**Background**

Survey and security teams need to look over open country by day and by night from a field with no runway. They need a hand-launched, electric, fixed-wing camera drone that one person can carry, put together, throw and recover. It is a mid-priced product: a crew must be able to afford a spare, but it is no toy.

**Goals**

- Carry a forward-looking low-light camera, 80 g at most with its mount, and send live video.
- Fly for 1.2 hours on one charge at 14.8 V, drawing 110 W on average.
- Leave the hand of one thrower and land on its belly on grass. Stall at no more than 12 m/s.
- Fly steadily in pitch and yaw. An autopilot may help with damping.
- Go together in the field without tools.
- Let the crew cut the propulsion from outside, clear of the propeller, with the controls still live for checking.
- Let the workshop change servos, motor and camera without cutting the airframe.

**Constraints**

- Span at most 1.8 m. No packed item longer than 1.15 m.
- Ready to fly, at most 3 kg.
- Limit load 4.4 g in flight and 5 g forward in the throw.
- The camera is already chosen: a body 19 mm wide and high with an M2 thread in each side, running on 5 V.
- A position light at each wingtip.
- 500 aircraft a year.
- The maker is a small drone workshop. In house or close by it has machining, printing, laser cutting, sheet metal work, composite lay-up, plastic and foam moulding, joinery, painting and electronics assembly. It buys motors, batteries, radios and hardware from catalogues.

# The design

### What the throw and the pull-up ask for

Aircraft of this span often weigh about 2.0 kg, and I start from that. My budget comes out higher: body 580 g, wings and ailerons 545, tail 85, drive 245, servos 80, electronics 145 and battery 600. That is 2.28 kg, and about 110 g of leads make it 2.39 kg.

- **Pull-up at 4.4 g.** 49 N on each wing, 400 mm out, covers 2.27 kg. At 2.39 kg it becomes 52 N, so I use 52.
- **Throw at 5 g.** The battery pushes aft with 0.6 × 5 × 9.81 = 29 N, taken as 30.
- **Stall.** The wing has 0.35 m². With a lift coefficient of 1.0 it stalls at √(2 × 23.4 / (1.225 × 0.35)) = 10.5 m/s.
- **Top speed for full control.** 10.5 × √4.4 = 22 m/s.

### Camera in front, propeller behind

A propeller in the nose would turn in front of the lens, so the motor goes in the tail tip and the camera gets a 37 mm wide channel in the nose.

The thrust line lies 100 mm above the belly. A fixed propeller that clears the grass is therefore under 200 mm across. For 16 N of static thrust, its ideal power is 16^1.5 / √(2 × 1.225 × 0.0314) = 231 W. A 305 mm propeller needs 151 W. I take the large one and let it fold, because open blades reach 52 mm below the belly. The controller brakes the motor before landing and the slipstream folds the blades aft.

A conventional tail needs three panels. A V-tail needs two and stands clear of the ground. The fins rise at 37° and are set 5° nose down, so that the ruddervators lie nearly level in cruise. The deep nose turns the aircraft away from the wind in a sideslip, and the V-tail alone does not outweigh it. I add a ventral fin 8 mm thick under the tail. It ends 3 mm above the belly datum and serves as a skid.

### A wing that comes off

A one-piece wing of 1.6 m breaks the packing limit. Two panels slide on two carbon tubes, and the joint lies about 89 mm from the centre at the main tube.

- **Main joiner, 9.85 × 8 mm.** The moment is 52 × 311 = 16.2 N m and the section modulus 53 mm³. If it carries everything, the stress is 305 MPa, about half of what such carbon tube bears.
- **Rear joiner, 5.85 × 4 mm.** Its modulus is 15 mm³, so this size in the main place would see over 1,000 MPa and fail.

The joiners float 3 mm at each end, which takes up cut lengths and scatter in the foam. A tongue on each panel rides onto a plywood deck, where an M4 nylon thumb screw holds it through a slot. The wing's plug hangs on its lead and carries no load.

### Foam at 150 kg/m³

At 500 a year, a hand-laid composite shell costs labour on every aircraft, and printing a 0.8 m body is slow. Moulded foam suits the number. The moulds need 1° of draft, and the body splits along its centre plane so that each half draws sideways.

The foam's density sets the walls. Solid wing panels would weigh 0.15 m² × 16 mm × 150 kg/m³ = 0.36 kg each, before spars. I core them out from below to a 3.3 mm skin with ribs every 35 mm, and close them with a glued cover. The body walls are 6 mm.

Loads enter through 3 mm laser-cut plywood: a main former, two tail formers, trays and root plates. The firewall is 4 mm. Laser cutting needs no tooling, and the formers, deck and firewall slip into flared grooves in the foam. Small shaped pieces are injection moulded: servo frames, covers, camera tray and tail cowl in ASA, horns in PA6, wing locks in ABS. The camera bracket is laser-cut and bent aluminium.

### Motor and battery

At just under half efficiency, 151 W of ideal power means about 310 W, or 21 A at 14.8 V. A 35 mm outrunner of 600 rpm/V gives 0.3 N m lasting and 0.45 N m peak, and drives the hub directly on a 5 mm shaft in two 685 bearings. The peak for the whole aircraft is about 32 A, against 60 A for the speed controller and 50 A for the pack.

The pack is 4S2P, 10 Ah, so 148 Wh. The flight needs 110 × 1.2 = 132 Wh. A single string of the same cells holds 74 Wh and lasts 40 minutes.

The pack's toe slides into a foam collar. Behind it stands a plywood stop on a thumb screw. If the stop slips in a throw, its slot lets it move 1.75 mm, and then the nylon screw takes the 30 N about 3.2 mm above its nut. On its core of 3.1 mm that is 96 N mm / 3 mm³ = 32 MPa, which nylon bears for the moment of a throw: even moist, it yields only at about 45 MPa. The speed controller and video transmitter lie beside the pack to bring the balance forward. I estimate the balance at 403 mm from the nose and the neutral point at 421 mm. That is 18 mm, or 8% of the 219 mm mean chord.

### Four alike linkages

An aileron is 204 mm long and about 46 mm deep. At 22 m/s and 20° it needs roughly 0.3 × 297 Pa × 0.0094 m² × 0.046 m = 0.04 N m. The servo gives 0.07 N m lasting. Its 15 mm arm works on a 23.5 mm horn, so the surface gets 0.11 N m. The smaller ruddervators use the same set. Each surface hangs on a strip of glass-fibre tape.

### Leads, cooling and the arming plug

Motor leads pass the main former through a port-side hole, and the camera and video signal leads through a starboard one. Air enters a 24 × 14 mm opening under the nose and leaves at the belly and around the spinner.

A power board feeds separate 5 V rails to the servos and the electronics. The arming plug sits in the speed controller's plus lead, under the port wing and 470 mm ahead of the propeller. Pulling it stops the drive and leaves the controls live. Each wingtip light has its own pair of wires from the wing's plug.

### Putting it together and taking it apart

The trays and rails go into the main former with their boards. This frame, the firewall, deck and tail formers are bonded into one half with the looms laid in, and the other half closes over them. Sleeves, root plates, camera, motor and cowl follow, then the finished fins. The wings are built apart. The hub goes on before any battery is aboard.

In the field the crew slides on the wings, turns two thumb screws, joins two plugs, fits the battery and closes two strapped hatches. The arming plug goes in last.

A servo comes out on its cover after four screws, a clevis pin and a peeled tape. For the motor, the hub comes off first, then the cowl and four mount screws; its plug follows through the firewall. The camera lifts out with its bracket.

### Check against the brief

- **Camera, 80 g, clear view, live video:** met. The camera fits its bracket by the M2 side threads. At 80 g it moves the balance about 9 mm forward, and the trim for that is to be tested.
- **1.2 hours:** to be tested. A new pack has 148 Wh for the 132 needed, and cold or ageing can use up the 16 Wh left. What a worn pack still gives in the cold has to be worked out from the cell's data before release; if that is under 132 Wh, the aircraft needs a pack of more capacity, and the pack's place, the mass and the balance must be worked out again.
- **Stall at 12 m/s or less:** 10.5 m/s calculated, to be tested. Throwing into the wind helps.
- **Hand launch and belly landing:** to be tested. Open blades would sweep past the thrower's hand, so the aircraft is thrown with the motor stopped and the blades folded. The controller starts the motor only once it is clear of the hand. Two finger pockets lie under the balance point, and a film skid protects the belly.
- **Span and packing:** met. Span 1,600 mm of the 1,800 allowed; the longest packed item is the body, 911 mm to the spinner's tip and 1,012 mm with the blades folded aft, of 1,150 allowed.
- **Mass:** 2.39 kg estimated, or about 2.45 with an 80 g camera, against 3 kg; to be weighed. It is above my first 2.0 kg because the foam is dense.
- **4.4 g:** met in the joiners at 305 MPa, or about 310 with an 80 g camera. The glued foam around the roots needs a load test.
- **5 g throw:** the battery stop holds by calculation. The foam finger pockets are to be tested.
- **Steady flight:** missed in yaw, and to be tested in both pitch and yaw. I estimate the yaw stability at about half the customary margin, so the autopilot's yaw damping should stay on. A deeper ventral fin would reach below the belly and strike the ground first. Before release the V-tail's fins must grow instead, by an area still to be worked out. Their weight moves the balance aft and their area the neutral point, so the 18 mm between the two must be worked out again. The model still has the smaller fins.
- **No tools, outside cut-off, wingtip lights, workshop changes:** met.
- **Mid-range price:** not costed. Parts, moulds and labour at 500 a year have to be added up before release.

design.py (build123d, millimetres) builds the pieces and their assembly, and ends with product, the parts list, where each made piece names the folder of its shop programs. Part 1 of 3:

FILE: design.py
"""Fixed-wing camera drone: moulded foam airframe, V-tail, folding pusher propeller.

x runs along the span (port is +x), y aft from the nose, z up from the belly.
"""

import functools
import math

from build123d import *


# ---- Fuselage. Rows: y, half width, belly, back, fullness of the section
HULL = [(0, 4, 56, 64, 2), (3, 12, 48, 72, 2), (10, 22, 39, 81, 2.1), (22, 32, 30, 90, 2.2), (60, 51, 16, 106, 2.3),
        (105, 66, 8, 120, 2.4), (163, 80, 3, 133, 2.5), (255, 90, 0.3, 149, 2.6), (360, 88, 0.3, 158, 2.7),
        (450, 81, 1, 160, 2.8), (550, 74, 7, 157, 2.8), (642, 68, 24, 149, 2.6), (690, 60, 37, 144, 2.5),
        (780, 43, 58, 138, 2.2), (824, 34, 66, 134, 2), (872, 22, 78, 122, 2)]
TAIL_END, COWL_END, THRUST_Z = 824, 872, 100
WALL = 6
SEAM_LEAN = 0.04  # draft at the centre seam
GLUE, CUT_PLAY = 0.05, 0.15  # bond line; room on each side in a laser-cut seat
SEAT_PLAY, LEAD_IN = 0.4, 1.5  # a plate's room fore and aft in the foam, and the flare of its seat
DRAFT = 1
HATCH_FRONT, HATCH_SEAM, HATCH_REAR, HATCH_GAP = 162, 434, 550, 0.5
HATCH_KEEL = (70, 88)  # the two 45 degree seats meet at these heights, front and rear
TAB_W, TAB_L = 36, 10
TONGUE_W, TONGUE_L = 24, 9
STRAPS = ((288, 119), (550, 131))  # y, height of the slots
STRAP_W, STRAP_T, STRAP_TAIL, STRAP_LAP = 20, 1.5, 10, 40
CHANNEL_W, CHANNEL_FRONT, CHANNEL_REAR, CHANNEL_FLOOR = 37, 24, 132, 83
FLOOR_RIBS, RIB_TOP, RIB_W, BATTERY_STOP_TOP = (78, 120, 220, 310, 462), 26, 8, 48
COLLAR_Y, COLLAR_CHEEK, COLLAR_PLAY = (52, 58, 64), 52, 0.5  # holds the pack's toe down and sideways: front, start of the flare, rear
KEEL, KEEL_T = ((654, 31), (742, 3), (814, 3), (822, 72), (654, 50)), 8  # ventral fin and tail skid: y, z
GRIP_W, GRIP_Y, GRIP_L, GRIP_ROOF = 66, 400, 70, 19  # finger pockets for the throw, under the balance point
ARMING_X, ARMING_Y, ARMING_Z, ARMING_PLATE = 75, 412, 54, (54, 26)  # under the port wing, 470 ahead of the propeller
PEGS, PEG_D, PEG_L = ((8, 60), (216, 15), (420, 14), (585, 146), (700, 49), (770, 130)), 5, 5
INLET, INLET_AT = (24, 14), Location((0, 24, 29), (-28, 0, 0))  # cooling air comes in at the chin
OUTLET = (28, 612, 640)  # and leaves at the belly: width, ends
LONGERON_D, LONGERON_Z, LONGERON_Y = 2, 78, (150, 640)
SKID_W, SKID_T, SKID_Y = 60, 0.3, (130, 480)

# ---- Wing, in its own frame: y from the leading edge at the root, z from the chord plane. Rows: x, leading edge, trailing edge
WING_AT = Location((0, 360, 110), (-1.5, 0, 0))
WING = [(60, -1, 245), (380, 7, 228.5), (700, 15, 212), (740, 22, 210), (768, 38, 208.5), (785, 62, 207.5), (795, 105, 206), (800, 165, 198)]
ROOT_X, ROOT_SKEW = 95, 4.5
# Sections in per cent of the chord
CHORD_STEPS = (0, 1, 4, 10, 20, 33, 50, 65, 77, 88, 100)
WING_TOP = (0, 1.5, 3.2, 4.9, 6.2, 6.6, 6.0, 4.75, 3.22, 1.68, 0)
WING_BOTTOM = (0, 1.1, 2.1, 2.9, 3.3, 3.3, 2.9, 2.2, 1.5, 0.8, 0)
FIN_SIDE = (0, 1.2, 2.3, 3.3, 4.0, 4.2, 4.2, 4.05, 3.22, 1.68, 0)
AFT_SLOPE, EDGE = 0.14, 3
SKIN = 3.3  # the wing is cored out from below and shut by a cover
WING_RIBS, WING_RIB_W = range(130, 750, 35), 3.3  # so close that a thumb's 20 N bend the skin by under 1
COVER_PLAN = ((70, 8), (700, 24), (762, 44), (762, 163), (478, 163), (465, 176), (70, 195))
CELL_PLAN = ((103, 14), (699, 29), (758, 47), (758, 159), (476, 159), (463, 172), (96, 190))
SPARS = ((70, 3, 12, 640), (160, 2, 8, 384))  # y, z, diameter at the root, outer end
JOINER_L = (600, 400)
TUBE_WALL, JOINER_PLAY, JOINER_FLOAT, SPAR_LAP = 1, 0.15, 3, 40
LIGHT_WIRE_Y, WIRE_W, WIRE_HOLE = 85, 4.5, 6
PORT_Y, PORT_Z, PORT_W, PORT_H = 100, 3, 16, 9  # the wing's plug passes through here on its lead
WING_PLUG, WING_SOCKET, WING_SOCKET_AT = (5, 11, 10), (7, 13, 14), (23, -6)  # on the wing deck
LOCK_Y, LOCK_W, LOCK_HEAD, LOCK_SCREW_X = 133, 14, 30, 42
LOCK_SLOT, LOCK_TIP, LOCK_BEVEL = (7.5, 5), 10, (4, 1)  # the slot takes up the scatter of foam, plywood and glue
RECESS_X, RECESS_Y, RECESS_FLOOR = (700, 738), (108, 135), 4.5
LIGHT_AT = (sum(RECESS_X) / 2, sum(RECESS_Y) / 2)
AILERON_X, AILERON_Y, AILERON_HORN = (486, 692), 171, 593

# ---- Fin, in its own frame: x along its span from the fuselage's centre plane
FIN_ANGLE, FIN_Z = 37, 88
FIN_INCIDENCE = 5  # nose down about the rear stiffener, so that it cruises with the ruddervators nearly level
FIN = [(20, 670, 864), (110, 699, 858), (165, 719, 854.4), (205, 741, 851.8), (224, 762, 850.5), (233, 795, 850), (236, 835, 849.7)]
RUDDER_X, RUDDER_Y, RUDDER_HORN, RUDDER_TAPE = 43, 824, 122, (46, 206)
STIFFENERS, STIFFENER_D, STIFFENER_ROOT = ((734, 164), (802, 218)), 3, 14  # y, outer end
FIN_PORT = 12  # the tail loom's socket comes out at the fin's root
FIN_PIVOT = STIFFENERS[1][0]
FIN_AT = Location((0, FIN_PIVOT, FIN_Z), (0, -FIN_ANGLE, 0)) * Rot(FIN_INCIDENCE, 0, 0) * Pos(0, -FIN_PIVOT, 0)

# ---- Linkage, the same at all four surfaces: origin on the hinge, x along it, y aft, z up
THROW, HINGE_GAP, END_GAP, BEVEL = 20, 0.4, 1, 28
TAPE_W, TAPE_T = 14, 0.15
LINK, SERVO_ARM, SERVO_Z = 52, 15, -8.5
PIN_Z, PIN_D, PIN_HOLE = SERVO_Z - SERVO_ARM, 1.5, 1.7
HORN_T, HORN_PLATE, HORN_SEAT = 1.6, (14, 16, 1.2), (13, 23)
CLEVIS_L, CLEVIS_W, CLEVIS_THREAD, ROD_D, ROD_L = 17, 4.6, 8, 2, 31
SERVO_L, SERVO_T, SERVO_SHAFT, SERVO_LUGS, SERVO_LUG_X = 23, 12, 5.5, 28, -15
BAY_X, BAY_L, BAY_W, BAY_Y = -13, 44, 42, -LINK - SERVO_SHAFT
LEAD_Y, LEAD_Z, SERVO_FOOT = BAY_Y - 8, SERVO_Z + 1, -32
CONNECTOR, CONNECTOR_AT, LEAD_TURN = (10.5, 24, 4), (-54, -56), 7
LEAD_POCKET, LEAD_TAPE, LEAD_CHEEK = ((-59.6, -34), (-78, -34)), ((-64, -35.5), (-82, -29)), (4.5, 16)
LOOM_Y = CONNECTOR_AT[1] - CONNECTOR[1] / 2 - LEAD_TURN
WIRE_Y, FIN_WIRE_Y = AILERON_Y + LOOM_Y, RUDDER_Y + LOOM_Y
PLASTIC, FRAME_H, FRAME_SCREWS = 1.5, 4.5, (37, 35)
COVER_Z = SERVO_Z - SERVO_T / 2 - PLASTIC
PILOT, WOOD_PILOT, M2_CLEAR, M3_CLEAR, M3_SINK = 1.6, 1.4, 2.3, 3.4, 6.8

# ---- Plywood and equipment
# With the fuselage's share the neutral point lies at y = 421. The pack has one place, between two stops, and the speed controller and the
# video transmitter lie beside it, so that the aircraft with its leads balances at y = 403, 8% of the mean chord ahead
PLY, FIREWALL_T, DOUBLER_D, DOUBLER_T = 3, 4, 22, 4
BATTERY, BATTERY_Y, BATTERY_STRAP_Y, BATTERY_STOP = (44, 146, 44), 116, 176, (36, 24, 6)
PAD, PAD_Y, PAD_T = (36, 120), 128, 1.5
PACK_Z, STOP_Y = RIB_TOP + PLY + PAD_T, BATTERY_Y + BATTERY[1] / 2 + BATTERY_STOP[1] / 2 + 0.2
FORMER_Y, FORMER_TOP, FORMER_PORT, TENON_W = 290, 100, (56, 44), 24
BATTERY_TRAY = ((18, 62), (29, 98), (29, 142), (56, 158), (56, 226), (42, 240), (42, FORMER_Y - PLY / 2))  # half width, y
TRAY, RAIL_W, RAIL_H, RAIL_X, RAIL_Y, TRAY_SCREW_Y = (84, 294, 466), 12, 6, 36, (FORMER_Y - PLY / 2, 468), (314, 378, 454)
TRAY_Z = RIB_TOP + RAIL_H + PLY
BOARD, BOARD_ROUND, BOARD_Y, BOARD_HOLES, BOARD_T, SPACER = (60, 74), 3, 334, (52, 66), 1.6, 4
BOARD_Z = TRAY_Z + SPACER
XT60_PITCH, XT60_AT = 7.2, ((19, -22), (19, 22))  # battery, speed controller
XT30_PITCH, XT30_AT = 5, (-14, -32.5)  # video transmitter: battery voltage, on a plug of its own kind
XH_WING_AT, XH_TAIL_AT, XH_LINK_AT = ((-22, 18), (-22, 6)), ((-23, -6), (-23, -18)), (-6, 32)
FC_Y, FC_HOLES, GROMMET_H = 398, 30.5, 6
RX_AT, DIPOLE_AT, VTX_AT, ESC_AT = (-14, 444), (-35, 398), (-43, 182), (43, 192)
DECK_W, DECK_L = 148, 40
ANTENNA_Y, ANTENNA_Z, ANTENNA_RAKE, ANTENNA_H, ANTENNA_HEAD, SMA = 711, 132, 6, 198, 28, 6.35
ANTENNA_PLATE, JACK_FLANGE, JACK_T, JACK_HOLES, JACK_BODY = (40, 28, 4), 17.5, 2, 12.7, 5
CAMERA, CAMERA_Y, CAMERA_WIRE_Z, LINER_T, CAMERA_PAD = 19, 46, 101, 1.8, 3.5
BRACKET_T, BRACKET_L, BRACKET_H, BRACKET_PIVOT = 1.21, 32, 17, 12.5
BRACKET_SCREWS = ((-4.5, 18), (4.5, 18))

# ---- Drive, in the motor's frame: z aft from its base
FIREWALL_Y, FIREWALL_D, MOUNT_T, MOUNT_PCD, MOTOR_HOLES = 816, 62, 3, 44, (19, 25)
FIREWALL_FLAT, MOTOR_PORT_D, MOTOR_PORT_DROP = 28, 18, 17
MOTOR_PLUG_D, MOTOR_PLUG_Y = 16, (776, 806)
MOTOR_D, MOTOR_L, SHAFT_D, SHAFT_END = 35, 42, 5, 60
COWL_T, COWL_SCREW_X = 1.2, 25
COLLET_Z, COLLET_L, COLLET_D, CONE_D, CONE_L, COLLET_THREAD, SLIT_W, SLIT_L = 45, 29, 8, 10.4, 8, 11, 0.6, 12
PLATE_Z, PLATE_T, PLATE_HUB, SPINNER_D, SPIGOT_D, SPIGOT_L = 46.5, 9.5, 15, 38, 35, 1.5
YOKE_T, YOKE_W, PIN_SPACING, BLADE_ROOT, PROP_D, PROP_PITCH = 8, 14, 48, 8, 305, 152
YOKE_Z = PLATE_Z + PLATE_T + YOKE_T / 2
SPINNER = ((19, 0), (19, 2), (14.5, 18.5), (4.5, 33.5))  # radius, height
SPINNER_ROOM = ((SPIGOT_D / 2, 0), (SPIGOT_D / 2, 2), (16.2, 10), (13.4, 18), (9.6, 25), (5.4, 30), (4.4, 30),
                (4.4, COLLET_Z + COLLET_L - (PLATE_Z + PLATE_T - SPIGOT_L)))  # the boss seats on the collet's end
SPINNER_SEAT = 26

LOW, HIGH = (Align.CENTER, Align.CENTER, Align.MIN), (Align.CENTER, Align.CENTER, Align.MAX)


def sin(degrees):
    return math.sin(math.radians(degrees))


def cos(degrees):
    return math.cos(math.radians(degrees))


def tan(degrees):
    return math.tan(math.radians(degrees))


def corners(w, h):
    return [(i * w / 2, j * h / 2) for i in (-1, 1) for j in (-1, 1)]


def block(x, y, z):
    """A box between two x, two y and two z."""
    return Solid.make_box(x[1] - x[0], y[1] - y[0], z[1] - z[0], Plane((x[0], y[0], z[0])))


def rod(d, start, end):
    way = Vector(end) - Vector(start)
    return Solid.make_cylinder(d / 2, way.length, Plane(start, z_dir=way))


def prism(points, way):
    return Solid.extrude(Face(Wire.make_polygon(points)), way)


def ruled(*outlines):
    return Solid.make_loft([Wire.make_polygon(points) for points in outlines], ruled=True)


def pocket(x, y, z):
    """A box that is x by y at the first z and narrows toward the second, by the draft."""
    less = abs(z[1] - z[0]) * tan(DRAFT)
    return ruled(*([(x[0] + k, y[0] + k, h), (x[1] - k, y[0] + k, h), (x[1] - k, y[1] - k, h), (x[0] + k, y[1] - k, h)] for h, k in zip(z, (0, less))))


def window(y, z, x=(30, 100)):
    """An opening through the fuselage's side, y by z at the outside and wider inside, by the draft."""
    more = (x[1] - x[0]) * tan(DRAFT / 2)
    return ruled(*([(at, y[0] - k, z[0] - k), (at, y[1] + k, z[0] - k), (at, y[1] + k, z[1] + k), (at, y[0] - k, z[1] + k)] for at, k in zip(x, (more, 0))))


def opposite(place, symmetric="y"):
    """The same place on the right side, for a piece that is its own mirror image along that axis."""
    flip, plane = lambda v: Vector(-v.X, v.Y, v.Z), Plane(place)
    return Location(Plane(flip(plane.origin), flip(plane.x_dir) * (-1 if symmetric == "x" else 1), flip(plane.z_dir) * (-1 if symmetric == "z" else 1)))


def both(place, symmetric="y"):
    return [place, opposite(place, symmetric)]


def mirrored(piece):
    with BuildPart() as part:
        add(piece)
        mirror(about=Plane.YZ, mode=Mode.REPLACE)
    return part.part


# ---------------------------------------------------------------- skins

def even(rows, shares):
    """Rows at those shares of the way along curves that pass through the given rows and never overshoot them."""
    steps = [math.hypot(b[0] - a[0], max(abs(v - u) for u, v in zip(a[1:], b[1:]))) for a, b in zip(rows, rows[1:])]
    rates = [[(v - u) / h for u, v in zip(a, b)] for a, b, h in zip(rows, rows[1:], steps)]
    slopes = [rates[0], *([2 * p * q / (p + q) if p * q > 0 else 0 for p, q in zip(a, b)] for a, b in zip(rates, rates[1:])), rates[-1]]
    out = []
    for share in shares:
        s, k = share * sum(steps), 0
        while k < len(steps) - 1 and s > steps[k]:
            s, k = s - steps[k], k + 1
        t, h = s / steps[k], steps[k]
        out.append([(1 + 2 * t) * (1 - t) ** 2 * a + t * (1 - t) ** 2 * h * p + t * t * (3 - 2 * t) * b + t * t * (t - 1) * h * q
                    for a, b, p, q in zip(rows[k], rows[k + 1], slopes[k], slopes[k + 1])])
    return out


FINE_HULL = even(HULL, [k / 900 for k in range(901)])


def hull_row(y, inset=0.0):
    """The fuselage's row at y, so far under its skin."""
    a, b = next(((a, b) for a, b in zip(FINE_HULL, FINE_HULL[1:]) if y <= b[0]), FINE_HULL[-2:])
    rates = [(v - u) / (b[0] - a[0]) for u, v in zip(a, b)]
    return [u + rate * (y - a[0]) + way * inset * math.hypot(1, rate) for u, rate, way in zip(a, rates, (0, -1, 1, -1, 0))]


def flank(row, side=1):
    """One side of a fuselage section, from the belly seam to the back seam."""
    y, half, low, high, n = row
    points = []
    for k in range(11):
        s, c = sin(18 * k), cos(18 * k)
        r = (abs(s) ** n + abs(c) ** n) ** (-1 / n)
        points.append(Vector(side * half * r * s, y, (low + high) / 2 - (high - low) / 2 * r * c))
    run = half * math.pi / 10
    return Edge.make_spline(points, [Vector(side * way, 0, SEAM_LEAN) * run for way in (1, -1)], parameters=list(range(11)), scale=False)


def hull_section(row, whole=True):
    return Wire([flank(row), flank(row, -1) if whole else Edge.make_line((0, row[0], row[2]), (0, row[0], row[3]))])


def hull_point(y, z, inset=0.0):
    """Where the left flank passes that height."""
    edge, low, high = flank(hull_row(y, inset)), 0, 1
    for _ in range(18):
        low, high = ((low + high) / 2, high) if (edge @ ((low + high) / 2)).Z < z else (low, (low + high) / 2)
    return edge @ low, low


def stretch(start, end, inset=0.0, count=6):
    """A length of the fuselage, so far under its skin."""
    return Solid.make_loft([hull_section(hull_row(start + (end - start) * k / count, inset)) for k in range(count + 1)])


@functools.cache
def hull(whole=False):
    return Solid.make_loft([hull_section(row, whole) for row in even(HULL, [(k / 28) ** 1.5 for k in range(29)])])


@functools.cache
def room():
    return Solid.make_loft([hull_section(hull_row(15 + (TAIL_END - 10) * (k / 24) ** 1.3, WALL)) for k in range(25)])


def aerofoil(nose, tail, top, bottom):
    chord = tail - nose
    upper, lower = ([Vector(nose + chord * u / 100, way * (chord * h / 100 + EDGE / 2 * (1 - (1 - u / 100) ** 4))) for u, h in zip(CHORD_STEPS, heights)]
                    for heights, way in ((top, 1), (bottom, -1)))
    marks = [u ** 0.65 for u in CHORD_STEPS]
    skin = Edge.make_spline(upper[::-1] + lower[1:], parameters=[-m for m in marks[::-1]] + marks[1:])
    return Wire([skin, Edge.make_line(lower[-1], upper[-1])])


def panel(rows, top, bottom):
    return Solid.make_loft([Plane.YZ.offset(x) * aerofoil(nose, tail, top, bottom) for x, nose, tail in even(rows, [1 - (1 - k / 22) ** 1.6 for k in range(23)])])


@functools.cache
def wing_skin():
    return panel(WING, WING_TOP, WING_BOTTOM)


@functools.cache
def fin_skin():
    return panel(FIN, FIN_SIDE, FIN_SIDE)


def hinge_place(rows, x, y):
    """The linkage's frame: on the tape, at the horn."""
    (x0, _, tail0), (x1, _, tail1) = rows[:2]
    sweep = (tail1 - tail0) / (x1 - x0)
    z = EDGE / 2 + AFT_SLOPE * (tail0 + sweep * (x - x0) - y) + TAPE_T / 2 + GLUE
    return Location(Plane((x, y, z), (1, 0, AFT_SLOPE * sweep), (-AFT_SLOPE * sweep, 0, 1)))


AILERON_HINGE, RUDDER_HINGE = hinge_place(WING, AILERON_HORN, AILERON_Y), hinge_place(FIN, RUDDER_HORN, RUDDER_Y)
ROOT = Plane((ROOT_X, 0, 0), (-sin(ROOT_SKEW), cos(ROOT_SKEW), 0), (cos(ROOT_SKEW), sin(ROOT_SKEW), 0))
ANTENNA_AT = Location((0, ANTENNA_Y, ANTENNA_Z), (-ANTENNA_RAKE, 0, 0))
FIREWALL_AT = Location((0, FIREWALL_Y, THRUST_Z), (-90, 0, 0))
MOTOR_AT = FIREWALL_AT * Pos(0, 0, FIREWALL_T + MOUNT_T)
SIDEWAYS = Location(Plane.YZ)
ARMING_AT = SIDEWAYS * Pos(ARMING_Y, ARMING_Z, ARMING_X)
DECK_AT = WING_AT * Pos(0, LOCK_Y, -PLY * 1.5)
BRACKET_AT = Pos(0, CAMERA_Y, CHANNEL_FLOOR + GLUE + LINER_T + CAMERA_PAD)
MOUNT_SCREWS = [(MOUNT_PCD / 2 * cos(a), MOUNT_PCD / 2 * sin(a)) for a in (45, 135, 225, 315)]
MOTOR_SCREWS = [(d / 2 * cos(a), d / 2 * sin(a)) for d, a in zip(MOTOR_HOLES * 2, (45, 135, 225, 315))]
BOARD_SCREWS = [(x, BOARD_Y + y) for x, y in corners(*BOARD_HOLES)]
FC_SCREWS = [(x, FC_Y + y) for x, y in corners(FC_HOLES, FC_HOLES)]
TRAY_SCREWS = [(x, y) for x in (RAIL_X, -RAIL_X) for y in TRAY_SCREW_Y]


def root_x(y):
    return ROOT_X - y * tan(ROOT_SKEW)


def beside_root(start, end):
    """All that lies between two distances from the wing joint."""
    return ROOT * block((-150, 400), (-60, 60), (start, end))


def across(y):
    """The place of a former: its x across, its y up."""
    return Location((0, y, 0), (90, 0, 0))


def former_face(y, grow=0.0):
    """A former's outline at y, which sits 1 deep in the wall."""
    return Face(across(y).inverse() * hull_section(hull_row(y, WALL - 1 - grow)))


def former_groove(y):
    """A former's seat, with sloping flanks that lead it in."""
    half = PLY / 2 + SEAT_PLAY
    steps = ((-half - LEAD_IN, -2.5), (-half, GLUE), (half, GLUE), (half + LEAD_IN, -2.5))
    return across(y) * Solid.make_loft([Pos(0, 0, z) * former_face(y, grow).outer_wire() for z, grow in steps], ruled=True)


def plate_seat(width, length, thick, mouth):
    """The seat for one end of a level plate; it flares toward x = mouth."""
    def outline(x, flare):
        y, low, high = length / 2 + SEAT_PLAY + flare, -GLUE - flare, thick + GLUE + flare
        return [(x, -y, low), (x, y, low), (x, y, high), (x, -y, high)]
    return ruled(outline(mouth, LEAD_IN), outline(mouth + 2 * LEAD_IN, 0), outline(width / 2 + GLUE, 0))


def firewall_seat():
    """Round, with a flat on top that clocks the firewall."""
    r = FIREWALL_D / 2 + GLUE
    with BuildPart() as part:
        with BuildSketch(Plane.XZ):
            Polygon((0, -SEAT_PLAY - LEAD_IN), (r - 2.5, -SEAT_PLAY - LEAD_IN), (r, -SEAT_PLAY), (r, FIREWALL_T + SEAT_PLAY), (0, FIREWALL_T + SEAT_PLAY), align=None)
        revolve()
        split(bisect_by=Plane.XZ.offset(FIREWALL_FLAT + GLUE), keep=Keep.BOTTOM)
    return FIREWALL_AT * part.part


# ---------------------------------------------------------------- fuselage

def hatch_key(start, end):
    """The V that the hatches are cut by."""
    keel = lambda y: HATCH_KEEL[0] + (HATCH_KEEL[1] - HATCH_KEEL[0]) * (y - HATCH_FRONT) / (HATCH_REAR - HATCH_FRONT)
    return ruled(*([(0, y, keel(y)), (140, y, keel(y) + 140), (-140, y, keel(y) + 140)] for y in (start, end)))


def nose_channel(grow, front=-20):
    """The camera's channel, so much larger than its lining."""
    with BuildPart() as part:
        with BuildSketch(Plane.XY.offset(CHANNEL_FLOOR + GLUE - grow)) as plan:
            with Locations((0, front)):
                Rectangle(CHANNEL_W + 2 * grow, CHANNEL_REAR + grow - front, align=(Align.CENTER, Align.MIN))
            fillet(plan.vertices().group_by(Axis.Y)[-1], 5 + grow)
            fillet(plan.vertices().group_by(Axis.Y)[0], 10)
        extrude(amount=70, taper=-DRAFT)
        fillet(part.edges().group_by(Axis.Z)[0], LINER_T + 1 + grow)
    return part.part


def longeron_points(inset):
    start, end = LONGERON_Y
    return [hull_point(start + (end - start) * k / 8, LONGERON_Z, inset)[0] for k in range(9)]


def longeron_groove():
    floor, half = longeron_points(WALL - LONGERON_D - GLUE), LONGERON_D / 2 + GLUE
    floor = [Vector(p.X, p.Y + (k == 8) - (k == 0), LONGERON_Z - half) for k, p in enumerate(floor)]
    mouth = Wire.make_polygon([floor[-1], (30, floor[-1].Y, floor[0].Z), (30, floor[0].Y, floor[0].Z), floor[0]], close=False)
    return Solid.extrude(Face(Wire([Edge.make_spline(floor), *mouth.edges()])), (0, 0, 2 * half))


def keel():
    """Half of the ventral fin. It outweighs the deep nose's turning moment in a sideslip, which the V-tail alone does not."""
    with BuildPart() as part:
        with BuildSketch(Plane.YZ) as outline:
            Polygon(*KEEL, align=None)
            fillet(outline.vertices().group_by(Axis.Y)[0], 10)
        extrude(amount=KEEL_T / 2, taper=20)
    return part.part


def grip(grow=0.0):
    """A finger pocket in the belly, or the hump that is so much larger over it."""
    with BuildPart() as part:
        with BuildSketch(Plane.YZ.offset(GRIP_W / 2 - grow)):
            with Locations((GRIP_Y, GRIP_ROOF + grow)):
                RectangleRounded(GRIP_L + 2 * grow, 50, 8 + grow, align=(Align.CENTER, Align.MAX))
        extrude(amount=60, taper=-DRAFT)
        fillet(part.edges().group_by(Axis.X)[0], 3)
    return part.part


def rib(y, z):
    """Foam that stands from the wall to the seam, between two y and two z."""
    return SIDEWAYS * pocket(y, z, (100, -1))


def collar():
    """The pack's toe slides into it."""
    def opening(y, flare):
        x, z = BATTERY[0] / 2 + COLLAR_PLAY + flare, PACK_Z + BATTERY[2] + COLLAR_PLAY + flare
        return [(-2, y, 0), (x, y, 0), (x, y, z), (-2, y, z + x * tan(DRAFT))]
    front, flare, rear = COLLAR_Y
    return rib((front - 2, rear + 2), (COLLAR_CHEEK, 170)) - ruled(opening(front - 3, 0), opening(flare, 0), opening(rear + 3, 4))


def strap_slot(y, z):
    x = hull_point(y, z)[0].X
    return window((y - STRAP_W / 2 - 0.5, y + STRAP_W / 2 + 0.5), (z - STRAP_T - GLUE, z + GLUE), (x - STRAP_TAIL - 2, x + 3))


def arming_box(grow, z):
    w, h = (size / 2 + grow for size in ARMING_PLATE)
    return ARMING_AT * pocket((-w, w), (-h, h), z)


@functools.cache
def fuselage_skin(arming):
    """Only the left half has the arming socket's seat."""
    with BuildPart() as part:
        add(hull() & block((-5, 120), (-5, TAIL_END), (-5, 200)))
        add(WING_AT * (wing_skin() & beside_root(-60, -PLY - GLUE)))  # wing stub
        add(keel())
        add(grip(), mode=Mode.SUBTRACT)
        if arming:
            add(arming_box(0.6, (20, -GLUE)), mode=Mode.SUBTRACT)
    return part.part


@functools.cache
def fuselage_hollows(arming):
    """All that the core forms in a half. The inside is."""
    with BuildPart() as bay:
        add(room())
        ribs = [*((y, RIB_TOP) for y in FLOOR_RIBS), (BATTERY_Y - BATTERY[1] / 2 - RIB_W / 2 + 1, BATTERY_STOP_TOP)]  # the last stops the pack in a landing
        add([rib((y - RIB_W / 2, y + RIB_W / 2), (-10, top + 5)) & block((-1, 100), (0, TAIL_END), (-5, top)) for y, top in ribs], mode=Mode.SUBTRACT)
        add([Solid.make_cone(PEG_D / 2 + 3.2, PEG_D / 2 + 4.2, 60, Plane((-1, y, z), z_dir=(1, 0, 0))) for y, z in PEGS[1:]], mode=Mode.SUBTRACT)
        add(block((-1, CHANNEL_W / 2 + 4), (0, CHANNEL_REAR + 5), (CHANNEL_FLOOR - 4, 160)), mode=Mode.SUBTRACT)
        add([collar(), grip(WALL)], mode=Mode.SUBTRACT)
        if arming:
            add(arming_box(WALL, (20, -WALL)), mode=Mode.SUBTRACT)
        add(ANTENNA_AT * rib((-ANTENNA_PLATE[1] / 2 - 7, ANTENNA_PLATE[1] / 2 + 7), (-7, 30)), mode=Mode.SUBTRACT)
        add(rib((FIREWALL_Y - 8, TAIL_END + 10), (THRUST_Z + FIREWALL_FLAT - 4, 170)), mode=Mode.SUBTRACT)  # takes the firewall's flat
    grooves = [former_groove(y) for y in (FORMER_Y, *(y for y, _ in STIFFENERS))]
    grooves[0] &= block((-100, 100), (0, TAIL_END), (-5, FORMER_TOP + GLUE))
    fin_holes = []
    for y, d in [*((y, STIFFENER_D + 1) for y, _ in STIFFENERS), (FIN_WIRE_Y, FIN_PORT)]:
        out = next(p for p in ((FIN_AT * Pos(s, y, 0)).position for s in range(20, 90)) if p.X > hull_point(p.Y, p.Z)[0].X)
        fin_holes.append(window((out.Y - d / 2, out.Y + d / 2), (out.Z - 6.2, out.Z + 2), (5, 70)))
    well = JACK_FLANGE / 2 + 0.75
    return [bay.part, hatch_key(HATCH_FRONT, HATCH_REAR), nose_channel(GLUE), *grooves, *fin_holes, longeron_groove(),
            rod(WIRE_HOLE, (0, CHANNEL_REAR - 2, CAMERA_WIRE_Z), (0, CHANNEL_REAR + 8, CAMERA_WIRE_Z)),
            INLET_AT * block((-1, INLET[0] / 2), (-INLET[1] / 2, INLET[1] / 2), (-8, 16)), block((-1, OUTLET[0] / 2), OUTLET[1:], (0, 45)),
            *(strap_slot(y, z) for y, z in STRAPS),
            *(WING_AT * rod(d + 2 * GLUE, (30, y, z), (100, y, z)) for y, z, d, _ in SPARS),
            WING_AT * window((PORT_Y - PORT_W / 2, PORT_Y + PORT_W / 2), (PORT_Z - PORT_H / 2, PORT_Z + PORT_H / 2)),
            WING_AT * window((LOCK_Y - LOCK_W / 2 - 0.5, LOCK_Y + LOCK_W / 2 + 0.5), (-PLY / 2 - 0.3, PLY / 2 + 0.5)),
            *([window((ARMING_Y - 18, ARMING_Y + 18), (ARMING_Z - 6, ARMING_Z + 6), (ARMING_X - 10, ARMING_X + 1))] if arming else []),
            DECK_AT * plate_seat(DECK_W, DECK_L, PLY, DECK_W / 2 - 5), ANTENNA_AT * plate_seat(*ANTENNA_PLATE, -1),
            ANTENNA_AT * block((-1, well), (-well, well), (-10, 30)), firewall_seat()]


def pegs(play=0.0, side=-1):
    return [Solid.make_cone(PEG_D / 2 + play + 0.1, PEG_D / 2 + play - 0.2, PEG_L + 1 + 4 * play, Plane((-side, y, z), z_dir=(side, 0, 0))) for y, z in PEGS]


@functools.cache
def fuselage_half(arming):
    with BuildPart() as part:
        add(fuselage_skin(arming))
        for hollow in fuselage_hollows(arming):
            add(hollow, mode=Mode.SUBTRACT)
    return part.part


def make_left_fuselage():
    with BuildPart() as part:
        add(fuselage_half(arming=True))
        add(pegs())
    return part.part


def make_right_fuselage():
    with BuildPart() as part:
        add(fuselage_half(arming=False))
        add(pegs(GLUE, 1), mode=Mode.SUBTRACT)
    return mirrored(part.part)


def hatch_tongue(y):
    """Reaches forward from y, under the roof or the hatch ahead."""
    roof = lambda at, below: (-TONGUE_W / 2, at, hull_row(at, WALL)[3] - below)
    return prism([roof(y - TONGUE_L, 1.3), roof(y + 1.5, 1), roof(y + 1.5, -2), roof(y + 14, -2), roof(y + 12, 2), roof(y + 2, 6), roof(y - TONGUE_L, 4.8)], (TONGUE_W, 0, 0))


def hatch_plan(front):
    """The room that a hatch is cut from, and its tongue."""
    tab = lambda grow: block((-TAB_W / 2 - grow, TAB_W / 2 + grow), (HATCH_SEAM - TAB_L - grow, HATCH_SEAM + 5), (120, 230))
    if front:
        return hatch_key(HATCH_FRONT + HATCH_GAP, HATCH_SEAM - HATCH_GAP) - tab(2 * HATCH_GAP), hatch_tongue(HATCH_FRONT)
    return hatch_key(HATCH_SEAM + HATCH_GAP, HATCH_REAR - HATCH_GAP) + tab(0), hatch_tongue(HATCH_SEAM - TAB_L)


def hatch(front):
    key, tongue = hatch_plan(front)
    with BuildPart() as part:
        add(hull(True) & key)
        add(room(), mode=Mode.SUBTRACT)
        add(tongue)
    return part.part


def make_front_hatch():
    return hatch(True)


def make_rear_hatch():
    return hatch(False)


def hatch_strap(y, z, upper):
    """One of two lengths of hook-and-loop webbing, as on the left side. Its end is glued into its slot from outside; the upper length laps the lower on the hatch, and peels off it."""
    def outline(at):
        def arch(inset, low):
            """Points from the slot over the back to the end of the lap; the upper length climbs onto the lower."""
            edges = [flank(hull_row(at, inset - k * STRAP_T)) for k in (0, 1)]
            start, lap = hull_point(at, low, inset)[1], STRAP_LAP / 2 / edges[0].length
            points = []
            for k in range(15):
                share = start + (1 + lap - start) * k / 14
                below, above = (edge @ min(share, 2 - share) for edge in edges)
                p = below + (above - below) * upper * min(max((share - 1 + 2.4 * lap) / lap, 0), 1)
                points.append(Vector(math.copysign(p.X, 1 - share), p.Y, p.Z))
            return points
        top, under = arch(-STRAP_T - 0.1, z - STRAP_T), arch(-0.1, z)
        tail = Wire.make_polygon([top[0], *(Vector(under[0].X - STRAP_TAIL, at, p.Z) for p in (top[0], under[0])), under[0]], close=False)
        return Face(Wire([Edge.make_spline(top, parameters=list(range(15))), Edge.make_line(top[-1], under[-1]), Edge.make_spline(under, parameters=list(range(15))), *tail.edges()]))
    with BuildPart() as part:
        loft([outline(y - STRAP_W / 2), outline(y + STRAP_W / 2)], ruled=True)
    return part.part


def make_front_strap():
    return hatch_strap(*STRAPS[0], upper=False)


def make_rear_strap():
    return hatch_strap(*STRAPS[1], upper=False)


def make_front_flap():
    return mirrored(hatch_strap(*STRAPS[0], upper=True))


def make_rear_flap():
    return mirrored(hatch_strap(*STRAPS[1], upper=True))


def make_belly_skid():
    with BuildPart() as part:
        add(Pos(0, 0, -SKID_T) * hull(True) & block((-SKID_W / 2, SKID_W / 2), SKID_Y, (-5, 30)))
        add(hull(True), mode=Mode.SUBTRACT)
    return part.part


def make_longeron():
    path = Edge.make_spline([Vector(p.X, p.Y, 0) for p in longeron_points(WALL - LONGERON_D / 2)])
    with BuildPart() as part:
        with BuildSketch(Plane(path @ 0, z_dir=path % 0)):
            Circle(LONGERON_D / 2)
        sweep(path=path)
    return part.part


COWL_FRONT, COWL_SEAT = TAIL_END + 0.1, TAIL_END + 2


def cowl_channels(width, start):
    """Grooves in the cowl's flanks for the driver."""
    with BuildPart() as part:
        with BuildSketch(Plane.XZ.offset(-start)):
            with Locations((COWL_SCREW_X + 10, THRUST_Z), (-COWL_SCREW_X - 10, THRUST_Z)):
                SlotCenterToCenter(20, width)
        extrude(amount=start - COWL_END - 2, taper=-DRAFT / 2 - 0.1)
    return part.part


def cowl_forms():
    """The cowl's outside, the room in it, its two feet and their screw holes."""
    sides = (COWL_SCREW_X, -COWL_SCREW_X)
    return (stretch(COWL_FRONT, COWL_END, count=3) - cowl_channels(4.6, COWL_SEAT),
            stretch(COWL_FRONT - 1, COWL_END + 1, COWL_T, 3) - cowl_channels(4.6 + 2 * COWL_T, COWL_FRONT - 2),
            [Solid.make_cone(2.6, 2.7, COWL_FRONT - FIREWALL_Y - FIREWALL_T, Plane((x, FIREWALL_Y + FIREWALL_T, THRUST_Z), z_dir=(0, 1, 0))) for x in sides],
            [rod(M2_CLEAR, (x, FIREWALL_Y, THRUST_Z), (x, COWL_SEAT, THRUST_Z)) for x in sides])


def make_tail_cowl():
    """Hides the motor; the cooling air leaves round the spinner."""
    outside, inside, feet, holes = cowl_forms()
    with BuildPart() as part:
        add(outside)
        add(inside, mode=Mode.SUBTRACT)
        add(feet)
        add(holes, mode=Mode.SUBTRACT)
    return part.part


# ---------------------------------------------------------------- wings and fins

def lead_pocket():
    """Open to the underside, beside the servo: its lead is plugged in here, the connector is tucked in between the wall and a cheek, and tape shuts it."""
    (x, y), (width, length), z = CONNECTOR_AT, LEAD_CHEEK, (COVER_Z - 8, LEAD_Z + CONNECTOR[2] / 2 + 0.3)
    side = x + CONNECTOR[0] / 2
    return pocket(*LEAD_POCKET, z) - pocket((side, side + width), (y - 3 - length / 2, y - 3 + length / 2), (z[1] + 1, z[0] - 1))


def servo_bay():
    """The pockets for a servo's frame, for the servo and for its connector, and the plug's way over the frame, in the linkage's frame."""
    x, y = lambda less: (BAY_X - BAY_L / 2 + less, BAY_X + BAY_L / 2 - less), lambda less: (BAY_Y - BAY_W / 2 + less, BAY_Y + BAY_W / 2 - less)
    return [block(x(-GLUE), y(-GLUE), (COVER_Z - 8, COVER_Z + PLASTIC + FRAME_H + GLUE)), pocket(x(PLASTIC), y(PLASTIC), (COVER_Z, SERVO_Z + SERVO_T / 2 + 0.3)),
            lead_pocket(), pocket((LEAD_POCKET[0][1] - 2, SERVO_FOOT + 1), y(PLASTIC), (COVER_Z, LEAD_Z + CONNECTOR[2] / 2 + 0.3))]


def spar_groove(y, z, d, x):
    r = d / 2 + GLUE
    with BuildPart() as part:
        with BuildSketch(Plane.YZ.offset(x[0])):
            with BuildLine():
                ThreePointArc((y - r, z), (y, z + r), (y + r, z))
                Polyline((y + r, z), (y + r + 0.3, -25), (y - r - 0.3, -25), (y - r, z))
            make_face()
        extrude(amount=x[1] - x[0])
    return part.part


def surface_notch(x):
    """What a control surface takes out of its wing or fin, in the linkage's frame."""
    return prism([(x[0], -HINGE_GAP + 0.2, 6), (x[0], 80, 6), (x[0], 80, -25), (x[0], -HINGE_GAP - 0.8, -25)], (x[1] - x[0], 0, 0))


def surface_blank(x):
    """The room of a control surface: bevelled toward the underside, slit for the horn."""
    nose = lambda z: (x[0], HINGE_GAP - z * tan(BEVEL), z)
    return prism([nose(0.3), (x[0], 70, 3), (x[0], 70, -22), nose(-22)], (x[1] - x[0], 0, 0)) \
        - block((-HORN_T / 2 - GLUE, HORN_T / 2 + GLUE), (HORN_SEAT[0] - 8, HORN_SEAT[1] + GLUE), (-30, 10))


def plan_prism(points, z, grow=0.0):
    face = Face(Wire.make_polygon([(x, y, z[0]) for x, y in points]))
    return Solid.extrude(Face(face.outer_wire().offset_2d(grow, Kind.INTERSECTION)) if grow else face, (0, 0, z[1] - z[0]))


def outer_spar_start(k):
    """The outer spar's inner end stops the joiner; the float takes up the cut lengths and the scatter of the foam."""
    return JOINER_L[k] / 2 + JOINER_FLOAT


def spar_steps():
    """y, z, diameter and outer end of each spar's two tubes. Each tube is laid against the end of its own groove."""
    return [step for k, (y, z, d, end) in enumerate(SPARS) for step in ((y, z, d, outer_spar_start(k) + SPAR_LAP), (y, z, d - 2 * TUBE_WALL - JOINER_PLAY, end))]


@functools.cache
def wing_hollows():
    """All that the core forms in a wing."""
    bay_x = AILERON_HORN + BAY_X
    with BuildPart() as cells:
        add(plan_prism(CELL_PLAN, (-20, 30)))
        add([pocket((x - WING_RIB_W / 2 - 0.6, x + WING_RIB_W / 2 + 0.6), (-20, 260), (31, -21)) for x in WING_RIBS], mode=Mode.SUBTRACT)
        add([pocket((60, end + 4), (y - d / 2 - 3.6, y + d / 2 + 3.6), (31, z)) for y, z, d, end in spar_steps()], mode=Mode.SUBTRACT)  # spar beds
        add(pocket((bay_x - BAY_L / 2 - 4, bay_x + BAY_L / 2 + 4), (AILERON_Y + BAY_Y - BAY_W / 2 - 4, AILERON_Y + BAY_Y + BAY_W / 2 + 4), (31, -21)), mode=Mode.SUBTRACT)
        add(pocket((AILERON_HORN + LEAD_POCKET[0][0] - 4, bay_x), (AILERON_Y + LEAD_POCKET[1][0] - 4, AILERON_Y + LEAD_POCKET[1][1] + 4), (31, -21)), mode=Mode.SUBTRACT)
        add(pocket((RECESS_X[0] - 4, RECESS_X[1] + 4), (RECESS_Y[0] - 4, RECESS_Y[1] + 4), (31, RECESS_FLOOR - SKIN)), mode=Mode.SUBTRACT)
    ceiling = Pos(0, 0, -SKIN) * wing_skin() + block((70, 770), (5, 200), (-25, -1))
    rebate = plan_prism(COVER_PLAN, (-25, 0), GLUE) - Pos(0, 0, SKIN) * wing_skin()
    return [cells.part & ceiling, rebate, *(spar_groove(y, z, d, (70, end + GLUE)) for y, z, d, end in spar_steps()),
            *(pocket((120, end), (y - WIRE_W / 2, y + WIRE_W / 2), (-14, 3)) for y, end in ((WIRE_Y, AILERON_HORN + CONNECTOR_AT[0]), (LIGHT_WIRE_Y, 698))),
            pocket((70, 108), (PORT_Y - PORT_W / 2 - 0.6, PORT_Y + PORT_W / 2 + 0.6), (-14, PORT_Z + PORT_H / 2)),
            pocket((70, 106), (LOCK_Y - LOCK_HEAD / 2 - 0.4, LOCK_Y + LOCK_HEAD / 2 + 0.4), (-14, PLY / 2 + GLUE)),
            rod(WIRE_HOLE, (*LIGHT_AT, -8), (*LIGHT_AT, RECESS_FLOOR + 1)),
            *(AILERON_HINGE * cut for cut in (*servo_bay(), surface_notch([x - AILERON_HORN for x in AILERON_X])))]


@functools.cache
def wing_outside():
    with BuildPart() as part:
        add(wing_skin() & beside_root(PLY + GLUE, 900))
        add(pocket((RECESS_X[0] - 0.3, RECESS_X[1] + 0.3), (RECESS_Y[0] - 0.3, RECESS_Y[1] + 0.3), (25, RECESS_FLOOR)), mode=Mode.SUBTRACT)
    return part.part


@functools.cache
def make_left_wing():
    with BuildPart() as part:
        add(wing_outside())
        for hollow in wing_hollows():
            add(hollow, mode=Mode.SUBTRACT)
    return part.part


def make_right_wing():
    return mirrored(make_left_wing())


def wing_cover_plan():
    return plan_prism(COVER_PLAN, (-25, 0)) - AILERON_HINGE * (Pos(0, 0, 4) * servo_bay()[0]) - AILERON_HINGE * block(*LEAD_POCKET, (-30, 0))


@functools.cache
def make_left_wing_cover():
    """Shuts the spar grooves, the two wire channels and the cells."""
    with BuildPart() as part:
        add(wing_skin() & wing_cover_plan() & beside_root(PLY + GLUE, 900))
        add(Pos(0, 0, SKIN - GLUE) * wing_skin(), mode=Mode.SUBTRACT)
    return part.part


def make_right_wing_cover():
    return mirrored(make_left_wing_cover())


def aileron_blank():
    return AILERON_HINGE * surface_blank((AILERON_X[0] + END_GAP - AILERON_HORN, AILERON_X[1] - END_GAP - AILERON_HORN))


@functools.cache
def make_left_aileron():
    with BuildPart() as part:
        add(wing_skin())
        add(aileron_blank(), mode=Mode.INTERSECT)
    return part.part


def make_right_aileron():
    return mirrored(make_left_aileron())


def fin_hollows():
    """All that the core forms in a fin."""
    return [*(spar_groove(y, 0, STIFFENER_D, (10, end + 0.5)) for y, end in STIFFENERS),
            pocket((30, RUDDER_HORN + CONNECTOR_AT[0]), (FIN_WIRE_Y - WIRE_W / 2, FIN_WIRE_Y + WIRE_W / 2), (-14, 0.8)),
            *(RUDDER_HINGE * cut for cut in (*servo_bay(), surface_notch((-RUDDER_HORN, 130))))]


@functools.cache
def fin_outside():
    return fin_skin() - FIN_AT.inverse() * hull(True)


@functools.cache
def make_left_fin():
    with BuildPart() as part:
        add(fin_outside())
        for hollow in fin_hollows():
            add(hollow, mode=Mode.SUBTRACT)
    return part.part


def make_right_fin():
    return mirrored(make_left_fin())


def lead_tape(skin, hinge):
    """Shuts the connector's pocket in the underside, and peels off when a servo is changed."""
    with BuildPart() as part:
        add(Pos(0, 0, -TAPE_T) * skin & hinge * block(*LEAD_TAPE, (-30, SERVO_Z)))
        add(skin, mode=Mode.SUBTRACT)
    return part.part


@functools.cache
def make_left_lead_tape():
    return lead_tape(fin_skin(), RUDDER_HINGE)


def make_right_lead_tape():
    return mirrored(make_left_lead_tape())


@functools.cache
def make_left_wing_tape():
    return lead_tape(wing_skin(), AILERON_HINGE)


def make_right_wing_tape():
    return mirrored(make_left_wing_tape())


def ruddervator_blank():
    return RUDDER_HINGE * surface_blank((RUDDER_X - RUDDER_HORN, 125))


@functools.cache
def make_left_ruddervator():
    with BuildPart() as part:
        add(fin_skin())
        add(ruddervator_blank(), mode=Mode.INTERSECT)
    return part.part


def make_right_ruddervator():
    return mirrored(make_left_ruddervator())


def root_plate(offset):
    """A plywood rib in the wing's section, so far from the joint."""
    along = lambda y: (y - offset * sin(ROOT_SKEW)) / cos(ROOT_SKEW)
    skew = PLY * tan(ROOT_SKEW) + 2 * CUT_PLAY
    with BuildPart() as part:
        with BuildSketch():
            add(Face(aerofoil(0, along(244), WING_TOP, WING_BOTTOM)))
            for y, z, d, _ in SPARS:
                with Locations((along(y), z)):
                    Circle((d + skew) / 2, mode=Mode.SUBTRACT)
            with Locations((along(PORT_Y), PORT_Z)):
                RectangleRounded(PORT_W, PORT_H, 2, mode=Mode.SUBTRACT)
            with Locations((along(LOCK_Y), 0)):
                Rectangle(LOCK_W + skew + 0.3, PLY + CUT_PLAY * (2 if offset > 0 else 4), mode=Mode.SUBTRACT)
            with Locations((along(36), 3)):
                SlotOverall(38, 11, mode=Mode.SUBTRACT)
        extrude(amount=PLY / 2, both=True)
    return part.part


def make_root_rib():
    return root_plate(PLY / 2)


def make_side_plate():
    return root_plate(-PLY / 2)


def make_wing_lock():
    """Its head is glued behind the root rib."""
    shoulder = lambda y: root_x(LOCK_Y + y) + (PLY + GLUE) / cos(ROOT_SKEW)
    w, h, tip, end = LOCK_W / 2, LOCK_HEAD / 2, LOCK_SCREW_X - LOCK_TIP, 103
    run, rise = LOCK_BEVEL
    with BuildPart() as part:
        with BuildSketch() as plan:
            Polygon((tip, -w), (shoulder(-w), -w), (shoulder(-h), -h), (end, -h), (end, h), (shoulder(h), h), (shoulder(w), w), (tip, w), align=None)
            fillet(plan.vertices().group_by(Axis.X)[0], w - 1)
            with Locations((LOCK_SCREW_X, 0)):
                SlotOverall(*LOCK_SLOT, mode=Mode.SUBTRACT)
        extrude(amount=PLY / 2, both=True)
        with BuildSketch(Plane.XZ):
            Polygon((tip - run, PLY / 2 - 2 * rise), (tip + run, PLY / 2), (tip - run, PLY / 2), align=None)
            mirror(about=Plane.XZ)
        extrude(amount=LOCK_W, both=True, mode=Mode.SUBTRACT)
    return part.part


def tube(d, bore, length):
    with BuildPart() as part:
        Cylinder(d / 2, length, align=LOW)
        chamfer(part.edges().filter_by(GeomType.CIRCLE), min(0.3, (d - bore) / 6))
        if bore:
            Cylinder(bore / 2, length, align=LOW, mode=Mode.SUBTRACT)
    return part.part


def spar_start(k):
    """Square-cut tubes end this side of the slanted joint."""
    y, _, d, _ = SPARS[k]
    return root_x(y - d / 2) + 0.1


def sleeve_end(k):
    y, _, d, _ = SPARS[k]
    return root_x(y + d / 2) - 0.1

def make_spar(k):
    return tube(SPARS[k][2], SPARS[k][2] - 2 * TUBE_WALL, outer_spar_start(k) + SPAR_LAP - spar_start(k))


def make_sleeve(k):
    return tube(SPARS[k][2], SPARS[k][2] - 2 * TUBE_WALL, 2 * sleeve_end(k))


def make_joiner(k):
    d = SPARS[k][2] - 2 * TUBE_WALL
    return tube(d - JOINER_PLAY, d - 2 * TUBE_WALL, JOINER_L[k])


def make_outer_spar(k):
    """Of the joiner's stock, glued into the spar's outer end."""
    d = SPARS[k][2] - 2 * TUBE_WALL
    return tube(d - JOINER_PLAY, d - 2 * TUBE_WALL, SPARS[k][3] - outer_spar_start(k))


def make_stiffener(k):
    return tube(STIFFENER_D, 0, STIFFENERS[k][1] - STIFFENER_ROOT)


WING_PLUG_IN = 6


def make_wing_plug():
    """Hangs on the wing's lead and is plugged in by hand, so it carries none of the wing's load. The cut corners key it.."""
    with BuildPart() as part:
        with BuildSketch(Plane.XY.offset(WING_SOCKET[2] / 2 - WING_PLUG_IN)) as outline:
            Rectangle(*WING_PLUG[:2])
            chamfer(outline.vertices().group_by(Axis.X)[0], 1.5)
        extrude(amount=WING_PLUG_IN + WING_PLUG[2])
        chamfer(part.edges().group_by(Axis.Z)[0], 0.5)
    return part.part


def make_wing_socket():
    """Stands in the wing deck on its flange, mouth up."""
    with BuildPart() as part:
        Box(*WING_SOCKET)
        Box(WING_SOCKET[0] + 3, WING_SOCKET[1] + 3, 1.2, align=LOW)
        with BuildSketch(Plane.XY.offset(WING_SOCKET[2] / 2)) as outline:
            Rectangle(WING_PLUG[0] + 0.1, WING_PLUG[1] + 0.1)
            chamfer(outline.vertices().group_by(Axis.X)[0], 1.5)
        extrude(amount=-WING_PLUG_IN, mode=Mode.SUBTRACT)
    return part.part


def make_position_light():
    """Potted."""
    with BuildPart() as part:
        Box(20, 14, 3, align=LOW)
        fillet(part.edges().filter_by(Axis.Z), 3)
        with Locations((-5, 0, 3), (5, 0, 3)):
            Cone(2.6, 1.8, 0.8, align=LOW)
    return part.part


# ---------------------------------------------------------------- linkage

def make_hinge_tape(length):
    with BuildPart() as part:
        Box(length, TAPE_W, TAPE_T)
    return part.part


def make_horn():
    """Goes through its surface from above; the plate stays on top."""
    top = lambda y: -TAPE_T / 2 - AFT_SLOPE * y
    (front, rear), (width, length, thick), eye = HORN_SEAT, HORN_PLATE, 2.6
    with BuildPart() as part:
        with BuildSketch(Plane.YZ):
            Polygon((front, top(front) + 0.5), (-eye * 0.8, PIN_Z + eye * 0.6), (eye * 0.7, PIN_Z - eye * 0.7), (rear, top(rear)), (rear, top(rear) + 0.5), align=None)
            with Locations((0, PIN_Z)):
                Circle(eye + 0.05)
                Circle(PIN_HOLE / 2, mode=Mode.SUBTRACT)
        extrude(amount=HORN_T / 2, both=True)
        with BuildSketch(Plane.YZ):
            start, end = rear + 1 - length, rear + 1
            Polygon((start, top(start)), (end, top(end)), (end, top(end) + thick), (start, top(start) + thick), align=None)
        extrude(amount=width / 2, both=True, taper=DRAFT / 2 + 0.1)
    return part.part


def make_servo_frame():
    """Glued into the foam."""
    with BuildPart() as part:
        with BuildSketch():
            RectangleRounded(BAY_L, BAY_W, 1.5)
        extrude(amount=FRAME_H, taper=DRAFT / 2 + 0.1)
        with BuildSketch(Plane.XY.offset(FRAME_H)) as opening:
            Rectangle(BAY_L - 2 * PLASTIC, FRAME_SCREWS[1] - 4.4)
            Rectangle(FRAME_SCREWS[0] - 4.4, BAY_W - 2 * PLASTIC)
            fillet(opening.vertices(), 0.8)
        extrude(amount=-FRAME_H, taper=DRAFT / 2 + 0.1, mode=Mode.SUBTRACT)
        with Locations(*corners(*FRAME_SCREWS)):
            Hole(PILOT / 2)
    return part.part


POST_L, POST_W, POST_H = 6, 4.4, SERVO_T / 2 + 3
POST_X, POST_Z = SERVO_LUG_X - BAY_X - POST_L / 2, PLASTIC + SERVO_T / 2


def make_servo_cover(drilled=True):
    """The servo's lugs are screwed to its two posts."""
    with BuildPart() as part:
        with BuildSketch():
            RectangleRounded(BAY_L - 0.3, BAY_W - 0.3, 1.5)
            with Locations((-BAY_X, 0)):
                SlotOverall(32, 3, rotation=90, mode=Mode.SUBTRACT)
            with Locations(*corners(*FRAME_SCREWS)):
                Circle(M2_CLEAR / 2, mode=Mode.SUBTRACT)
        extrude(amount=PLASTIC)
        with BuildSketch(Plane.XY.offset(PLASTIC)):
            with Locations((POST_X, SERVO_LUGS / 2), (POST_X, -SERVO_LUGS / 2)):
                Rectangle(POST_L, POST_W)
        extrude(amount=POST_H, taper=DRAFT / 2 + 0.1)
        if drilled:
            add([rod(PILOT, (POST_X - POST_L, y, POST_Z), (POST_X + POST_L, y, POST_Z)) for y in (SERVO_LUGS / 2, -SERVO_LUGS / 2)], mode=Mode.SUBTRACT)
    return part.part


def make_servo_case():
    """Servo of the 9 g class, 23 x 12 with lug holes 28 apart; origin on the shaft, in the arm's plane."""
    y = lambda length: (-SERVO_SHAFT - length / 2, -SERVO_SHAFT + length / 2)
    z = (-SERVO_T / 2, SERVO_T / 2)
    with BuildPart() as part:
        add(block((SERVO_FOOT, -8), y(SERVO_L), z))
        fillet(part.edges().filter_by(Axis.X), 1)
        add(block((SERVO_LUG_X, SERVO_LUG_X + 2), y(SERVO_LUGS + 4.4), z))
        add([rod(11.4, (-8, 0, 0), (-4.3, 0, 0)), rod(5.6, (-8, -6.5, 0), (-4.3, -6.5, 0))])  # gear housing
        add([rod(M2_CLEAR, (SERVO_LUG_X - 1, at, 0), (SERVO_LUG_X + 3, at, 0)) for at in y(SERVO_LUGS)], mode=Mode.SUBTRACT)
        add(rod(4.9, (-12, 0, 0), (0, 0, 0)), mode=Mode.SUBTRACT)
    return part.part


def make_servo_output():
    """The splined shaft with the arm that is sold on it."""
    with BuildPart() as part:
        with BuildSketch(Plane.YZ):
            Polygon((-3, 0), (-2.2, -SERVO_ARM), (2.2, -SERVO_ARM), (3, 0), align=None)
            with Locations((0, -SERVO_ARM)):
                Circle(2.25)
            with Locations((0, -SERVO_ARM), (0, -SERVO_ARM + 3), (0, -SERVO_ARM + 6)):
                Circle(PIN_HOLE / 2, mode=Mode.SUBTRACT)
        extrude(amount=HORN_T / 2, both=True)
        add([rod(7, (-4.2, 0, 0), (HORN_T / 2, 0, 0)), rod(4.8, (-11.9, 0, 0), (-4, 0, 0)), rod(4, (0, 0, 0), (2.2, 0, 0))])
    return part.part


def make_clevis():
    with BuildPart() as part:
        with BuildSketch(Plane.YZ):
            Circle(CLEVIS_W / 2)
            Rectangle(8, CLEVIS_W, align=(Align.MIN, Align.CENTER))
        extrude(amount=CLEVIS_W / 2, both=True)
        add(rod(CLEVIS_W - 0.4, (0, 7, 0), (0, CLEVIS_L, 0)))
        add([block((-HORN_T / 2 - 0.1, HORN_T / 2 + 0.1), (-5, 6.5), (-5, 5)), rod(PIN_D, (-5, 0, 0), (5, 0, 0)),
             rod(ROD_D, (0, CLEVIS_L - CLEVIS_THREAD, 0), (0, CLEVIS_L, 0))], mode=Mode.SUBTRACT)
    return part.part


def make_clevis_pin():
    """Sold with the clevis. The barb by which it snaps into the far cheek is left off"""
    with BuildPart() as part:
        Cylinder(PIN_D / 2, CLEVIS_W)
        with Locations((0, 0, CLEVIS_W / 2)):
            Cylinder(1.4, 0.6, align=LOW)
    return part.part


def make_servo_connector():
    """The servo's plug in the socket of its extension lead."""
    width, length, height = CONNECTOR
    with BuildPart() as part:
        add([block((-width / 2, width / 2), (-length / 2, length / 4), (-height / 2, height / 2)), block((-3.95, 3.95), (0, length / 2), (-1.35, 1.35))])
    return part.part


def make_pushrod():
    """M2 at both ends."""
    with BuildPart() as part:
        Cylinder(ROD_D / 2, ROD_L, align=LOW)
    return part.part


# ---------------------------------------------------------------- plywood frame

def make_former():
    """The battery tray and the rails are tenoned into it, so that its groove locates them all. Motor leads pass through one side, video leads through the other."""
    with BuildPart() as part:
        with BuildSketch():
            add(former_face(FORMER_Y))
            with Locations((0, FORMER_TOP + 50)):
                Rectangle(200, 100, mode=Mode.SUBTRACT)
            with Locations((0, FORMER_TOP)):
                RectangleRounded(132, 84, 24, mode=Mode.SUBTRACT)
            for z, width, height in ((44, 60, 16), (16, 50, 10)):
                with Locations((0, z)):
                    SlotOverall(width, height, mode=Mode.SUBTRACT)  # air
            with Locations(*((way * FORMER_PORT[0], FORMER_PORT[1]) for way in (1, -1))):
                Circle(10, mode=Mode.SUBTRACT)
            for x, width, height in ((0, TENON_W, PLY), (RAIL_X, RAIL_W, RAIL_H), (-RAIL_X, RAIL_W, RAIL_H)):
                with Locations((x, RIB_TOP + height / 2)):
                    Rectangle(width + 2 * CUT_PLAY, height + 2 * CUT_PLAY, mode=Mode.SUBTRACT)  # mortises
            with Locations(*((way * hull_point(FORMER_Y, LONGERON_Z, WALL - 1)[0].X, LONGERON_Z) for way in (1, -1))):
                Rectangle(4, 3, mode=Mode.SUBTRACT)  # longerons
        extrude(amount=PLY / 2, both=True)
    return part.part


TAIL_HOLES = (((74, 36), (117, 28)), ((THRUST_Z - MOTOR_PORT_DROP, MOTOR_PORT_D), (115, 20)))  # height and diameter: motor leads below, servo leads and air above


def tail_former(k):
    """Holds the roots of both fins' stiffeners in a V; the height of its slots sets their incidence."""
    rise = (STIFFENERS[k][0] - FIN_PIVOT) * sin(FIN_INCIDENCE)
    with BuildPart() as part:
        with BuildSketch():
            add(former_face(STIFFENERS[k][0]))
            for z, d in TAIL_HOLES[k]:
                with Locations((0, z)):
                    Circle(d / 2, mode=Mode.SUBTRACT)
            with Locations(*(Pos(0, FIN_Z) * Rot(0, 0, a) * Pos(STIFFENER_ROOT - GLUE, way * rise) for a, way in ((FIN_ANGLE, 1), (180 - FIN_ANGLE, -1)))):
                Rectangle(70, STIFFENER_D + 2 * CUT_PLAY, align=(Align.MIN, Align.CENTER), mode=Mode.SUBTRACT)
        extrude(amount=PLY / 2, both=True)
    return part.part


def make_front_tail_former():
    return tail_former(0)


def make_rear_tail_former():
    return tail_former(1)
